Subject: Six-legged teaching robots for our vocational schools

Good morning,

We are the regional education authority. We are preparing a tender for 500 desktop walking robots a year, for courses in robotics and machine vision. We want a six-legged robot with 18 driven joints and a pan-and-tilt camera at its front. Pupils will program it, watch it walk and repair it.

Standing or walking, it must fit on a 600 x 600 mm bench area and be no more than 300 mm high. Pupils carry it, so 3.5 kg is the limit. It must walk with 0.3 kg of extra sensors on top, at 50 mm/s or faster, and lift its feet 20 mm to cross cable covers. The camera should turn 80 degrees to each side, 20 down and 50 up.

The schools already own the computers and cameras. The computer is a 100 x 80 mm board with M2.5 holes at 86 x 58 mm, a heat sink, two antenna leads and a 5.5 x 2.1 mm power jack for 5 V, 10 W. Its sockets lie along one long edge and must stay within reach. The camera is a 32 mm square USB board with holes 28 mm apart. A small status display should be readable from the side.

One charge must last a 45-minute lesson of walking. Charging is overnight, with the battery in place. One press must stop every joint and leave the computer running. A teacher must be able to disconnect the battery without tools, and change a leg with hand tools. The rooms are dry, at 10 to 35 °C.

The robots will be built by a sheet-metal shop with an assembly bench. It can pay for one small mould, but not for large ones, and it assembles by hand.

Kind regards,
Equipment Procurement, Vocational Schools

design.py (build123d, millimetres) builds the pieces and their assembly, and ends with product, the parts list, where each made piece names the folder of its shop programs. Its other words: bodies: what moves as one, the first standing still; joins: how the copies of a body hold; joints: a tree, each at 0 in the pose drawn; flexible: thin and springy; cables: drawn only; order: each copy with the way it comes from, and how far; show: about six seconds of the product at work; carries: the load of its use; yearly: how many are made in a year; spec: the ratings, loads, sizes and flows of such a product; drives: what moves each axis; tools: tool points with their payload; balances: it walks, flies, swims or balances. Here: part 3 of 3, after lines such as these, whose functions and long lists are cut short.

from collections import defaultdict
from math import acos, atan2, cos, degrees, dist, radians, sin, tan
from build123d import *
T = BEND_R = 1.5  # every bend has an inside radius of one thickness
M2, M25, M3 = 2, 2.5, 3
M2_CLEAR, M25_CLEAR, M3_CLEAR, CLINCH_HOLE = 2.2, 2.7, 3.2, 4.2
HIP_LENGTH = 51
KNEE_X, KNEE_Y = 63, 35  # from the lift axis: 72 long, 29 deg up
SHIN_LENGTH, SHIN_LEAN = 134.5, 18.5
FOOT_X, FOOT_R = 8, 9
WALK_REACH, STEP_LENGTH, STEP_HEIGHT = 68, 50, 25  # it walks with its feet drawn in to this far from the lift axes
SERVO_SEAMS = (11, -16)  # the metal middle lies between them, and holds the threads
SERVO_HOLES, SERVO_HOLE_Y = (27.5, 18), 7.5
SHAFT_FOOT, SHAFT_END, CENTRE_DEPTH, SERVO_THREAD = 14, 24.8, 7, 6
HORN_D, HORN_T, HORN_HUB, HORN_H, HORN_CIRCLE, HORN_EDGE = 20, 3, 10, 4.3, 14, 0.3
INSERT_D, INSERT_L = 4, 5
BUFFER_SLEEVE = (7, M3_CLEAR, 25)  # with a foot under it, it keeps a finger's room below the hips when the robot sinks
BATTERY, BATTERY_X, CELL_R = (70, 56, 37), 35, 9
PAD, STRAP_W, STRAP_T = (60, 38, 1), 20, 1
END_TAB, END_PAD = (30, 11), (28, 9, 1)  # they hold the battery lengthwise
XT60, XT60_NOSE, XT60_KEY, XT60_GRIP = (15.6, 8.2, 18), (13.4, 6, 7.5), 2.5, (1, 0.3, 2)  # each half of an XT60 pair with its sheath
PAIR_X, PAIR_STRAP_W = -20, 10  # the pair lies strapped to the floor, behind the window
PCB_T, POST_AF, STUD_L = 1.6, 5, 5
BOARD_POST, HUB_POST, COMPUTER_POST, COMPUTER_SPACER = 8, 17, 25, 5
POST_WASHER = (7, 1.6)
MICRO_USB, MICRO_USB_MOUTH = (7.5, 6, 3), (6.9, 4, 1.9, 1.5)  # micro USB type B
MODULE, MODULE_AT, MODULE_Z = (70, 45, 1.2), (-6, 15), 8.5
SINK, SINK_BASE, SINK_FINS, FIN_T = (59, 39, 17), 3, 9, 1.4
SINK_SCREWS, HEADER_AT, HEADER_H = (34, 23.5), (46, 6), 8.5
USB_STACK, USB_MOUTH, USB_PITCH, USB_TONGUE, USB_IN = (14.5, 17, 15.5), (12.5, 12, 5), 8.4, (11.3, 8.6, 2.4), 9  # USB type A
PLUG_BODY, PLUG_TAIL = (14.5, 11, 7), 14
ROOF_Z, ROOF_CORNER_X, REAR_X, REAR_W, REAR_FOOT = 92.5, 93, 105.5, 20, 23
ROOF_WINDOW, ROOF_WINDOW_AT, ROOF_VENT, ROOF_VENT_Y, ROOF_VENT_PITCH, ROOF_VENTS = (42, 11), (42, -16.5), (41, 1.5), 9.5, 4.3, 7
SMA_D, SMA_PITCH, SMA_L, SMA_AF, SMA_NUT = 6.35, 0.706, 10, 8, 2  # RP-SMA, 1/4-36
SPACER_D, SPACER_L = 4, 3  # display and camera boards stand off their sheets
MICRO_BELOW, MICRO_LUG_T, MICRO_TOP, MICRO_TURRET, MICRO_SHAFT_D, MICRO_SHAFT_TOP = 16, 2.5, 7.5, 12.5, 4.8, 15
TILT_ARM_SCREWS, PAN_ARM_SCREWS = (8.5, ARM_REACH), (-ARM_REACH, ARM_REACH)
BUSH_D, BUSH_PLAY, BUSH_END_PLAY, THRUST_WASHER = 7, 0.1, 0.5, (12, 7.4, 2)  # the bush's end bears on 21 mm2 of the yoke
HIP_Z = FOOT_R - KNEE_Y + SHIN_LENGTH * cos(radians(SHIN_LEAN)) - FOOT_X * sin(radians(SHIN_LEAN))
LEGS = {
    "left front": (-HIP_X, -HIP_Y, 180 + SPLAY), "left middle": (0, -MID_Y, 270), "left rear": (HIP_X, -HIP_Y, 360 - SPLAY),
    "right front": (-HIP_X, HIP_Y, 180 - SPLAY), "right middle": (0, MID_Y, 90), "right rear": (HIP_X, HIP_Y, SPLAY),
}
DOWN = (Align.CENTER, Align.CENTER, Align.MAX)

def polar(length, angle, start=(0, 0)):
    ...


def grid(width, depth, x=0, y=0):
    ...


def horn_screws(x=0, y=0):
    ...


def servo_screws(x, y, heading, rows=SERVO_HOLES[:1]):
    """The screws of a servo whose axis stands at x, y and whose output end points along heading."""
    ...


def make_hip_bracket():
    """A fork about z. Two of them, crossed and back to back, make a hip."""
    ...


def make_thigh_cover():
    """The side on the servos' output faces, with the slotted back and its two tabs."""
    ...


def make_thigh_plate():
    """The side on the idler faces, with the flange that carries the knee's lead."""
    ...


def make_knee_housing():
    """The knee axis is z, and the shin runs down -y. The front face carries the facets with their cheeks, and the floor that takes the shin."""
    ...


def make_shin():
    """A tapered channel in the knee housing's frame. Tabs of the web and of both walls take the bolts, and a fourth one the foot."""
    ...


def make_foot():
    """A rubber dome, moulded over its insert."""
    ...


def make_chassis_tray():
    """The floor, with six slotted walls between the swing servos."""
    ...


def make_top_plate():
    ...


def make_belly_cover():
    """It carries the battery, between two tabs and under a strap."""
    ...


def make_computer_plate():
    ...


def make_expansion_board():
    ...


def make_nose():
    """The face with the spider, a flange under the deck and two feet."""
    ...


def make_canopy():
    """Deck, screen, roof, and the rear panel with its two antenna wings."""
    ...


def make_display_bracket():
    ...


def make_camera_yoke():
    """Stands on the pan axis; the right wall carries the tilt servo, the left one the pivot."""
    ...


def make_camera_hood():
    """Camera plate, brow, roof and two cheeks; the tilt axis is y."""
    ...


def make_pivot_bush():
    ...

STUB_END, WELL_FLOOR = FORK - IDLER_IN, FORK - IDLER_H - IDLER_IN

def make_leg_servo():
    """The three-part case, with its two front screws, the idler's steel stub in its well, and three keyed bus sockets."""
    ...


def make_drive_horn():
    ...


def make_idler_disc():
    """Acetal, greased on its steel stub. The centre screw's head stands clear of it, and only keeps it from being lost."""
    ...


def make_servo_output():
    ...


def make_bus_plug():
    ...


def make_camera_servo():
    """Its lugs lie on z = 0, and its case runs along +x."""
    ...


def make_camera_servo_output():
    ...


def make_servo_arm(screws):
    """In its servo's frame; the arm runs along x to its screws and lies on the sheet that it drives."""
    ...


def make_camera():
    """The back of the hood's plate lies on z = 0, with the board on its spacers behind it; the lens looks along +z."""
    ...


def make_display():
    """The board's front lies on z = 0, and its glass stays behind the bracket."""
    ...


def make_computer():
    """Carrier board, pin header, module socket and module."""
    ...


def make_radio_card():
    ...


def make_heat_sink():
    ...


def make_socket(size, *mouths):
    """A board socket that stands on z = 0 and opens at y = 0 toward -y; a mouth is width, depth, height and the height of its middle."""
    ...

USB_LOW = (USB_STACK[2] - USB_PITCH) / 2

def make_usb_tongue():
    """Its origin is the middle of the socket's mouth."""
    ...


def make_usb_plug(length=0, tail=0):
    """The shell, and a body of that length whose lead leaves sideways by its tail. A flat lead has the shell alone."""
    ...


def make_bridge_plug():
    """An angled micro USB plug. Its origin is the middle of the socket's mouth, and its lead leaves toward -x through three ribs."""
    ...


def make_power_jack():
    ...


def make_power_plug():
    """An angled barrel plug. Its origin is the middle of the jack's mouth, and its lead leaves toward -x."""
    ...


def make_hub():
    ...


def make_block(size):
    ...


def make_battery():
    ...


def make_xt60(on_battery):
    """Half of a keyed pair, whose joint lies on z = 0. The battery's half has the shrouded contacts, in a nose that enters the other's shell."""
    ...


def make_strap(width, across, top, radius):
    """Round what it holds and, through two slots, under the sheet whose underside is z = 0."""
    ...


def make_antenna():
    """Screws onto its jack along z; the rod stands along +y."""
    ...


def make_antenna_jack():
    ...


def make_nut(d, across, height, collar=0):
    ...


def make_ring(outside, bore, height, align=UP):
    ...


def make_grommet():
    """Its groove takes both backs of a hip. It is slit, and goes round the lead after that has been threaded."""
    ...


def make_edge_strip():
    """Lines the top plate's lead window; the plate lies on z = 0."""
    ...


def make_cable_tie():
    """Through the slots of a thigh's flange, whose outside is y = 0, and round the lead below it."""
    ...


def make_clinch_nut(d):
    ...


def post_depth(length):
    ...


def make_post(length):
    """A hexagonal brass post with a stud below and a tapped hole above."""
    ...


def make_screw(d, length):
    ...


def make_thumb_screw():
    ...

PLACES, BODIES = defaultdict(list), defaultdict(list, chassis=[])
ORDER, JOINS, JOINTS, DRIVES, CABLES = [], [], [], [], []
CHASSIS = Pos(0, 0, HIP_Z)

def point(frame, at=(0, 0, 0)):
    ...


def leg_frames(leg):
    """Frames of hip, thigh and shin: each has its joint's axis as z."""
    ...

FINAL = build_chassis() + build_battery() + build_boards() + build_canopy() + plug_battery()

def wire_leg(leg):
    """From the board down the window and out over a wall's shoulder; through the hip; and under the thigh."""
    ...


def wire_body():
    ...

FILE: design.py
for name in LEGS:
    wire_leg(name)
wire_body()


def copies(piece, shape):
    return [at * shape for at in PLACES[piece]]


if __name__ == "__main__":
    usb_stack = make_socket(USB_STACK, (*USB_MOUTH, USB_LOW), (*USB_MOUTH, USB_LOW + USB_PITCH))
    assembly = Compound(children=[
        *copies("Chassis tray", make_chassis_tray()),  # Chassis tray
        *copies("Top plate", make_top_plate()),  # Top plate
        *copies("Belly cover", make_belly_cover()),  # Belly cover
        *copies("Computer plate", make_computer_plate()),  # Computer plate
        *copies("Expansion board", make_expansion_board()),  # Expansion board
        *copies("Nose", make_nose()),  # Nose
        *copies("Canopy", make_canopy()),  # Canopy
        *copies("Display bracket", make_display_bracket()),  # Display bracket
        *copies("Camera yoke", make_camera_yoke()),  # Camera yoke
        *copies("Camera hood", make_camera_hood()),  # Camera hood
        *copies("Pivot bush", make_pivot_bush()),  # Pivot bush
        *copies("Hip bracket", make_hip_bracket()),  # Hip bracket
        *copies("Thigh cover", make_thigh_cover()),  # Thigh cover
        *copies("Thigh plate", make_thigh_plate()),  # Thigh plate
        *copies("Knee housing", make_knee_housing()),  # Knee housing
        *copies("Shin", make_shin()),  # Shin
        *copies("Foot", make_foot()),  # Foot
        *copies("Drive horn", make_drive_horn()),  # Drive horn
        *copies("Idler disc", make_idler_disc()),  # Idler disc
        *copies("Leg servo", make_leg_servo()),  # Leg servo
        *copies("Servo output", make_servo_output()),  # Servo output
        *copies("Bus plug", make_bus_plug()),  # Bus plug
        *copies("Camera servo", make_camera_servo()),  # Camera servo
        *copies("Camera servo output", make_camera_servo_output()),  # Camera servo output
        *copies("Pan arm", make_servo_arm(PAN_ARM_SCREWS)),  # Pan arm
        *copies("Tilt arm", make_servo_arm(TILT_ARM_SCREWS)),  # Tilt arm
        *copies("Thrust washer", make_ring(*THRUST_WASHER)),  # Thrust washer
        *copies("Camera", make_camera()),  # Camera
        *copies("Display", make_display()),  # Display
        *copies("Computer", make_computer()),  # Computer
        *copies("Heat sink", make_heat_sink()),  # Heat sink
        *copies("Radio card", make_radio_card()),  # Radio card
        *copies("USB sockets", usb_stack),  # USB sockets
        *copies("Video sockets", make_socket((17, 18, 16.5), (14, 8, 4.5, 4), (15, 8, 4.8, 12))),  # Video sockets
        *copies("Network socket", make_socket((16, 14.5, 13.5), (12, 11, 9, 6.5))),  # Network socket
        *copies("Power jack", make_power_jack()),  # Power jack
        *copies("Power plug", make_power_plug()),  # Power plug
        *copies("Micro USB socket", make_socket(MICRO_USB, MICRO_USB_MOUTH)),  # Micro USB socket
        *copies("Bridge socket", make_socket(MICRO_USB, MICRO_USB_MOUTH)),  # Bridge socket
        *copies("Bridge plug", make_bridge_plug()),  # Bridge plug
        *copies("USB hub", make_hub()),  # USB hub
        *copies("Hub sockets", usb_stack),  # Hub sockets
        *copies("Hub input", make_socket((14.5, 14, 2 * USB_LOW), (*USB_MOUTH, USB_LOW))),  # Hub input
        *copies("USB tongue", make_usb_tongue()),  # USB tongue
        *copies("Hub tongue", make_usb_tongue()),  # Hub tongue
        *copies("USB plug", make_usb_plug(PLUG_BODY[1], PLUG_TAIL)),  # USB plug
        *copies("Flat USB plug", make_usb_plug()),  # Flat USB plug
        *copies("Gamepad receiver", make_usb_plug(6)),  # Gamepad receiver
        *copies("Battery", make_battery()),  # Battery
        *copies("Battery pad", make_block(PAD)),  # Battery pad
        *copies("End pad", make_block(END_PAD)),  # End pad
        *copies("Battery strap", make_strap(STRAP_W, BATTERY[1], T + PAD[2] + BATTERY[2], CELL_R)),  # Battery strap
        *copies("Battery plug", make_xt60(on_battery=True)),  # Battery plug
        *copies("Lead plug", make_xt60(on_battery=False)),  # Lead plug
        *copies("Plug strap", make_strap(PAIR_STRAP_W, XT60[0], T + XT60[1], XT60_KEY)),  # Plug strap
        *copies("Antenna", make_antenna()),  # Antenna
        *copies("Antenna jack", make_antenna_jack()),  # Antenna jack
        *copies("Jack nut", make_nut(SMA_D, SMA_AF, SMA_NUT)),  # Jack nut
        *copies("Board post", make_post(BOARD_POST)),  # Board post
        *copies("Hub post", make_post(HUB_POST)),  # Hub post
        *copies("Computer post", make_post(COMPUTER_POST)),  # Computer post
        *copies("Computer spacer", make_post(COMPUTER_SPACER)),  # Computer spacer
        *copies("Post washer", make_ring(POST_WASHER[0], M25_CLEAR, POST_WASHER[1])),  # Post washer
        *copies("Board spacer", make_ring(SPACER_D, M2_CLEAR, SPACER_L)),  # Board spacer
        *copies("Buffer sleeve", make_ring(*BUFFER_SLEEVE)),  # Buffer sleeve
        *copies("Foot insert", make_ring(INSERT_D, M3, INSERT_L, DOWN)),  # Foot insert
        *copies("Grommet", make_grommet()),  # Grommet
        *copies("Edge strip", make_edge_strip()),  # Edge strip
        *copies("Cable tie", make_cable_tie()),  # Cable tie
        *copies("Clinch nut M2.5", make_clinch_nut(M25)),  # Clinch nut M2.5
        *copies("Clinch nut M3", make_clinch_nut(M3)),  # Clinch nut M3
        *copies("Thumb screw", make_thumb_screw()),  # Thumb screw
        *copies("Screw M2x5", make_screw(M2, 5)),  # Screw M2x5
        *copies("Screw M2x8", make_screw(M2, 8)),  # Screw M2x8
        *copies("Screw M2x10", make_screw(M2, 10)),  # Screw M2x10
        *copies("Screw M2x14", make_screw(M2, 14)),  # Screw M2x14
        *copies("Screw M2.5x5", make_screw(M25, 5)),  # Screw M2.5x5
        *copies("Screw M3x6", make_screw(M3, 6)),  # Screw M3x6
        *copies("Screw M3x8", make_screw(M3, 8)),  # Screw M3x8
        *copies("Screw M3x30", make_screw(M3, 30)),  # Screw M3x30
        *copies("Bright screw M2x5", make_screw(M2, 5)),  # Bright screw M2x5
        *copies("Bright screw M2x6", make_screw(M2, 6)),  # Bright screw M2x6
        *copies("Bright screw M2x8", make_screw(M2, 8)),  # Bright screw M2x8
        *copies("Bright screw M2x10", make_screw(M2, 10)),  # Bright screw M2x10
        *copies("Bright screw M3x12", make_screw(M3, 12)),  # Bright screw M3x12
        *copies("Lock nut M2", make_nut(M2, 4, 1.6, 0.6)),  # Lock nut M2
        *copies("Lock nut M3", make_nut(M3, 5.5, 2.4, 1.6)),  # Lock nut M3
    ])


def made(name, material, finish):
    return {name: {"folder": name.lower().replace(" ", "_"), "material": material, "finish": finish}}


def bought(name, material, finish, grams, threads=()):
    return {"bought": name, "material": material, "finish": finish, "grams": grams, **({"threads": list(threads)} if threads else {})}


def thread(d, start, length, male=False):
    """A thread along z."""
    pitch = {M2: 0.4, M25: 0.45, M3: 0.5, SMA_D: SMA_PITCH}[d]
    return {"male": male, "d": d, "pitch": pitch, "from": list(start), "to": [start[0], start[1], start[2] + length]}

def post(length, grams):
    return bought(f"hexagon standoff M2.5 x {length} + {STUD_L}, male-female", "brass C360", "brass", grams, [thread(M25, (0, 0, 0), -STUD_L, True), thread(M25, (0, 0, length), -post_depth(length))])


def foot_at(leg, ahead=0, raised=0):
    """The joint angles that put a foot ahead of its walking place, and raised off the floor."""
    heading, thigh, shin = LEGS[leg][2], Vector(KNEE_X, KNEE_Y), Vector(FOOT_X, -SHIN_LENGTH)
    out, aside = polar(ahead, 180 - heading, (HIP_LENGTH + WALK_REACH, 0))
    foot = Vector(dist((out, aside), (0, 0)) - HIP_LENGTH, FOOT_R + raised - HIP_Z)
    slope = lambda v: degrees(atan2(v.Y, v.X))
    corner = lambda link, other: degrees(acos((foot.length**2 + link.length**2 - other.length**2) / (2 * foot.length * link.length)))
    lift = slope(foot) + corner(thigh, shin) - slope(thigh)
    knee = slope(foot) - corner(shin, thigh) - slope(shin) - SHIN_LEAN - lift
    return {f"{leg} {joint}": round(angle, 1) for joint, angle in (("swing", degrees(atan2(aside, out))), ("lift", lift), ("knee", knee))}


def stride(first, second, ahead):
    """One step: the first legs lift, reach ahead and land, while the second ones push as far back."""
    pose = lambda at, raised: {joint: angle for leg in first + second for joint, angle in (foot_at(leg, at, raised) if leg in first else foot_at(leg, -at)).items()}
    return [{"move": pose(0, STEP_HEIGHT), "seconds": 0.35}, {"move": pose(ahead, 0), "seconds": 0.35}]


SHEET, BLACK, WHITE, BLUE = "aluminium 5052-H32", "#1c1c1e anodised", "#ecece6 paint", "#1e9be0 plastic"
LEG_SERVO = "serial bus servo 35 kg cm, 270 deg, 6 to 8.4 V, 3 A stalled, steel gears"
CAMERA_SERVO = "micro servo 9 g, 2 kg cm, 180 deg, 5 V, 0.7 A stalled, standard three-way plug of 2.54 pitch"
JETSON = "Jetson Nano developer kit 5 V 10 W, with radio card"
USB_HUB = "USB 3.0 hub board, four ports, 5 V 0.5 W"
HORN_THREADS = [thread(M2, (round(x, 3), round(y, 3), 0), -HORN_T) for x, y in horn_screws()]
PAYLOAD = 0.3
TRIPODS = ["left front", "right middle", "left rear"], ["right front", "left middle", "right rear"]
PAIRS = ["left front", "right rear"], ["right front", "left rear"], ["left middle", "right middle"]

product = {
    "name": "18-joint hexapod robot with pan-tilt camera",
    "yearly": 500,
    "pieces": {
        **{name: piece for black in ("Chassis tray", "Top plate", "Belly cover", "Computer plate", "Camera yoke", "Camera hood", "Hip bracket", "Thigh cover", "Thigh plate", "Knee housing") for name, piece in made(black, SHEET, BLACK).items()},
        **{name: piece for white in ("Nose", "Canopy", "Display bracket", "Shin") for name, piece in made(white, SHEET, WHITE).items()},
        **made("Pivot bush", "stainless steel 303", "stainless steel"),
        **made("Foot", "rubber NR", "black rubber"),
        **made("Expansion board", "FR4", "black plastic"),
        "Leg servo": bought(LEG_SERVO, "aluminium 6061-T6", "#222224 paint", 56, [
            thread(M3, (0, 0, -STUB_END), CENTRE_DEPTH),
            *[thread(M2, (x, y, seam), -side * SERVO_THREAD) for x, y in servo_screws(0, 0, 0, SERVO_HOLES) for side, seam in zip((1, -1), SERVO_SEAMS)],
        ]),
        "Servo output": bought(LEG_SERVO, "stainless steel 304", "stainless steel", 2, [thread(M3, (0, 0, SHAFT_END), -CENTRE_DEPTH)]),
        "Drive horn": bought("25T servo horn 20 mm, four M2 on a 14 circle, as supplied with the servo", "aluminium 6061-T6", BLACK, 2.6, HORN_THREADS),
        "Idler disc": bought("servo idler disc 20 mm, four M2 on a 14 circle, as supplied with the servo", "acetal (POM)", "black plastic", 1.4, HORN_THREADS),
        "Bus plug": bought("JST PA plug, three pins, 3 A, on its AWG 22 bus lead", "PA6", "white plastic", 0.3),
        "Camera servo": bought(CAMERA_SERVO, "ABS", "black plastic", 9),
        "Camera servo output": bought(CAMERA_SERVO, "brass C360", "brass", 1, [thread(M2, (0, 0, MICRO_SHAFT_TOP), -5)]),
        "Pan arm": bought("double servo arm for a 21T 4.8 mm spline", "PA6", "white plastic", 0.4),
        "Tilt arm": bought("single servo arm for a 21T 4.8 mm spline", "PA6", "white plastic", 0.3),
        "Thrust washer": bought("nylon washer 7.4 x 12 x 2", "PA6", "black plastic", 0.1),
        "Camera": bought("USB camera module 2 MP 1080p, 32 x 32, M12 lens, 5 V 1 W", "FR4", "black plastic", 14),
        "Display": bought("OLED display module 0.91 inch, I2C, 3.3 V 0.1 W", "FR4", "black plastic", 4),
        "Computer": bought(JETSON, "FR4", "#1a1d1b plastic", 55, [thread(M2, (*spot, MODULE_Z + MODULE[2]), -SINK_BASE) for spot in grid(*SINK_SCREWS, *MODULE_AT)]),
        "Heat sink": bought(JETSON, "aluminium 6063-T6", "black paint", 55),
        "Radio card": bought(JETSON, "FR4", "nickel", 3),
        "USB sockets": bought(JETSON, "steel DC01", "nickel", 5),
        "USB tongue": bought(JETSON, "PBT-GF30", BLUE, 0.3),
        "Video sockets": bought(JETSON, "steel DC01", "nickel", 7),
        "Network socket": {**bought(JETSON, "steel DC01", "nickel", 5), "inside": "black plastic"},
        "Power jack": bought(JETSON, "PBT-GF30", "black plastic", 2),
        "Power plug": bought("angled DC plug 5.5 x 2.1, 5 A, on its AWG 20 lead", "PVC", "black plastic", 6),
        "Micro USB socket": bought(JETSON, "steel DC01", "nickel", 0.3),
        "Bridge socket": bought("micro USB type B socket, with through-hole legs", "steel DC01", "nickel", 0.3),
        "Bridge plug": bought("angled micro USB type B plug, on its lead", "PVC", "black plastic", 3),
        "USB hub": bought(USB_HUB, "FR4", "black plastic", 18),
        "Hub sockets": bought(USB_HUB, "steel DC01", "nickel", 5),
        "Hub input": bought(USB_HUB, "steel DC01", "nickel", 2),
        "Hub tongue": bought(USB_HUB, "PBT-GF30", BLUE, 0.3),
        "USB plug": bought("angled USB type A plug, on its lead", "PVC", "black plastic", 8),
        "Flat USB plug": bought("USB type A plug, on a flat lead", "steel DC01", "nickel", 1.5),
        "Gamepad receiver": bought("USB receiver of the 2.4 GHz gamepad", "ABS", "black plastic", 2),
        "Battery": bought("lithium-ion battery pack 7.4 V 9900 mAh, 2S3P 18650, 30 A, 60 A peak, with balancing protection board, thermistor and lead", "PVC", "#1490c0 plastic", 310),
        "Battery pad": bought("self-adhesive foam pad 60 x 38 x 1", "foam", "black rubber", 0.5),
        "End pad": bought("self-adhesive foam pad 28 x 9 x 1", "foam", "black rubber", 0.1),
        "Battery strap": {**bought("hook-and-loop strap 20 x 250", "fabric", "black fabric", 4), "flexible": True},
        "Battery plug": bought("XT60 socket with sheath, 30 A, 60 A peak, on the battery's AWG 14 lead", "PA6", "#e8b020 plastic", 4),
        "Lead plug": bought("XT60 plug with sheath, 30 A, 60 A peak, on an AWG 14 extension lead 200 long", "PA6", "#e8b020 plastic", 4),
        "Plug strap": {**bought("hook-and-loop strap 10 x 100", "fabric", "black fabric", 0.6), "flexible": True},
        "Antenna": bought("hinged antenna 2.4 and 5 GHz, RP-SMA", "TPE", "black plastic", 9, [thread(SMA_D, (0, 0, 0), SMA_L - T - SMA_NUT + 0.5)]),
        "Antenna jack": bought("RP-SMA bulkhead jack on a coaxial lead 150 long", "brass C360", "brass", 3, [thread(SMA_D, (0, 0, SMA_L), -SMA_L, True)]),
        "Jack nut": bought("panel nut 1/4-36", "brass C360", "brass", 0.4, [thread(SMA_D, (0, 0, 0), SMA_NUT)]),
        "Board post": post(BOARD_POST, 1.4),
        "Hub post": post(HUB_POST, 3),
        "Computer post": post(COMPUTER_POST, 4.5),
        "Computer spacer": post(COMPUTER_SPACER, 0.9),
        "Post washer": bought("nylon washer 2.7 x 7 x 1.6", "PA6", "white plastic", 0.1),
        "Board spacer": bought("nylon spacer 2.2 x 4 x 3", "PA6", "black plastic", 0.03),
        "Buffer sleeve": bought("aluminium spacer 3.2 x 7 x 25", "aluminium 6061-T6", BLACK, 2.1),
        "Grommet": bought("split rubber grommet for an 11 mm hole in 4 mm sheet", "rubber EPDM", "black rubber", 0.3),
        "Foot insert": {"bought": "INSERT M3x5"},
        "Edge strip": bought("rubber edge grommet for 1.5 mm sheet, 167 long", "rubber EPDM", "black rubber", 1),
        "Cable tie": {**bought("cable tie 2.5 x 100", "PA6", "black plastic", 0.1), "flexible": True},
        **{f"Clinch nut {size}": {"bought": f"CLINCH {size}"} for size in ("M2.5", "M3")},
        "Thumb screw": bought("knurled thumb screw M3 x 6", "aluminium 6061-T6", BLACK, 1.5, [thread(M3, (0, 0, 0), -6, True)]),
        **{f"Screw {size}": {"bought": f"ISO7045 {size}", "finish": "blackened steel"} for size in ("M2x5", "M2x8", "M2x10", "M2x14", "M2.5x5", "M3x6", "M3x8", "M3x30")},
        **{f"Bright screw {size}": {"bought": f"ISO7045 {size}", "finish": "nickel"} for size in ("M2x5", "M2x6", "M2x8", "M2x10", "M3x12")},
        **{f"Lock nut {size}": {"bought": f"ISO10511 {size}"} for size in ("M2", "M3")},
    },
    "bodies": dict(BODIES),
    "joins": JOINS,
    "joints": JOINTS,  # the ranges are the controller's, set on each robot just short of where the links meet; a leg servo itself turns 270 deg
    # Peak is the stall torque and rated a third of it. With the payload, a lift servo gives 0.6 N m standing as drawn on six legs, and at most 1.1 N m on three in the walking stance.
    "drives": DRIVES,
    "tools": [{"on": "Canopy-1", "at": point(CHASSIS, (ROOF_WINDOW_AT[0], 0, ROOF_Z + T)), "payload_kg": PAYLOAD}],
    "carries": [{"on": ["Canopy-1"], "newtons": 10 * PAYLOAD}],
    "balances": True,
    # Rails. Battery, 7.4 V: 30 A and 60 A peak, with its own protection against current, voltage and heat. Its AWG 14 lead ends in an XT60 pair at the floor's window,
    #     which isolates it, and an extension goes on to J1. Main switch SW1 turns off everything.
    #   Charger, 8.4 V, 2 A, about 6 h: step-down on the expansion board, from a 12 V adapter in the 3.5 mm jack J13 at the right side. It has its own resettable fuse,
    #     a blocking diode and a clamp: the jack is dead without the adapter, and a reversed or 5 V one does nothing.
    #   Servo rail, 7.4 V: 30 A blade fuse and two transistors; 6 A walking, 18 A with all servos at rated torque. It rises in about 10 ms and draws under 4 A for that,
    #     so the converter's input, which has 470 uF of its own, dips by less than 0.1 V.
    #   5.1 V, 5 A: low-dropout step-down converter with a 5 A fuse of its own, ahead of the servo rail. It feeds computer and hub (2.3 A; J8, two AWG 20 cores, barrel plug;
    #     4.95 V arrive) and, through a transistor, the camera servos (0.7 A each).
    #   3.3 V, 0.1 A: regulator on the expansion board, for controller, latch, current gauges, inertial sensor, USB bridge and display.
    # Stop: push-push button SW2 in the nose's spider, which no leg sweeps. Its contact carries the gate current of both servo supplies, so it cuts all 20 drives, and leaves the
    #   computer running. It also clears a latch, as do a leg's overcurrent, the gamepad's stop key, the watchdog and a pack under 6.6 V. The controller reads button and latch,
    #   and arms again only on a new start command; releasing the button starts nothing.
    # Leg servos: each has its own bridge and potentiometer, and no brake. One bus lead of three AWG 22 cores a leg, J2 to J7, chained swing, lift, knee.
    #   Its plugs are rated 3 A; a walking leg takes 1.5 A at most. Each leg has its own shunt and gauge. The controller slackens a leg that draws over 2.5 A for 2 s.
    #   Over 3 A the gauge's alarm clears the latch by wire: a 4 A jam in 0.1 s, a 9 A stall of all three servos in 25 ms, a short in 0.5 ms. A 3 A resettable fuse backs it up.
    # Pan and tilt servos: own bridge and potentiometer; pulses from the controller on the 2.54 mm headers J9 and J10 at the left side, three-core leads.
    # Camera and USB bridge: USB leads to the hub, and a flat lead from there to the computer. Display: I2C on J11, four cores. Antennas: coaxial leads to the radio card.
    "cables": CABLES,
    "order": ORDER + FINAL,  # the board's leads are plugged in as it is fitted, and the thighs' ties are drawn tight last
    "show": [
        *[step for pair in PAIRS for step in stride(pair, [], 0)],
        *[step for k in range(4) for step in stride(*TRIPODS[::(-1) ** k], STEP_LENGTH / 2 * (k < 3))],
        {"move": {"pan": 60, "tilt": 30}, "seconds": 0.5}, {"move": {"pan": -60, "tilt": -15}, "seconds": 0.7}, {"move": {"pan": 0, "tilt": 0}, "seconds": 0.4},
    ],
    "spec": {
        "grams": 3000, "volts": 7.4,
        "loads": [{"on": "Shin-2", "newtons": 16, "way": [0, 0, 1], "at": point(leg_frames("left middle")[2], (FOOT_X, -SHIN_LENGTH, 0))}],  # the lone leg of a tripod
    },
}
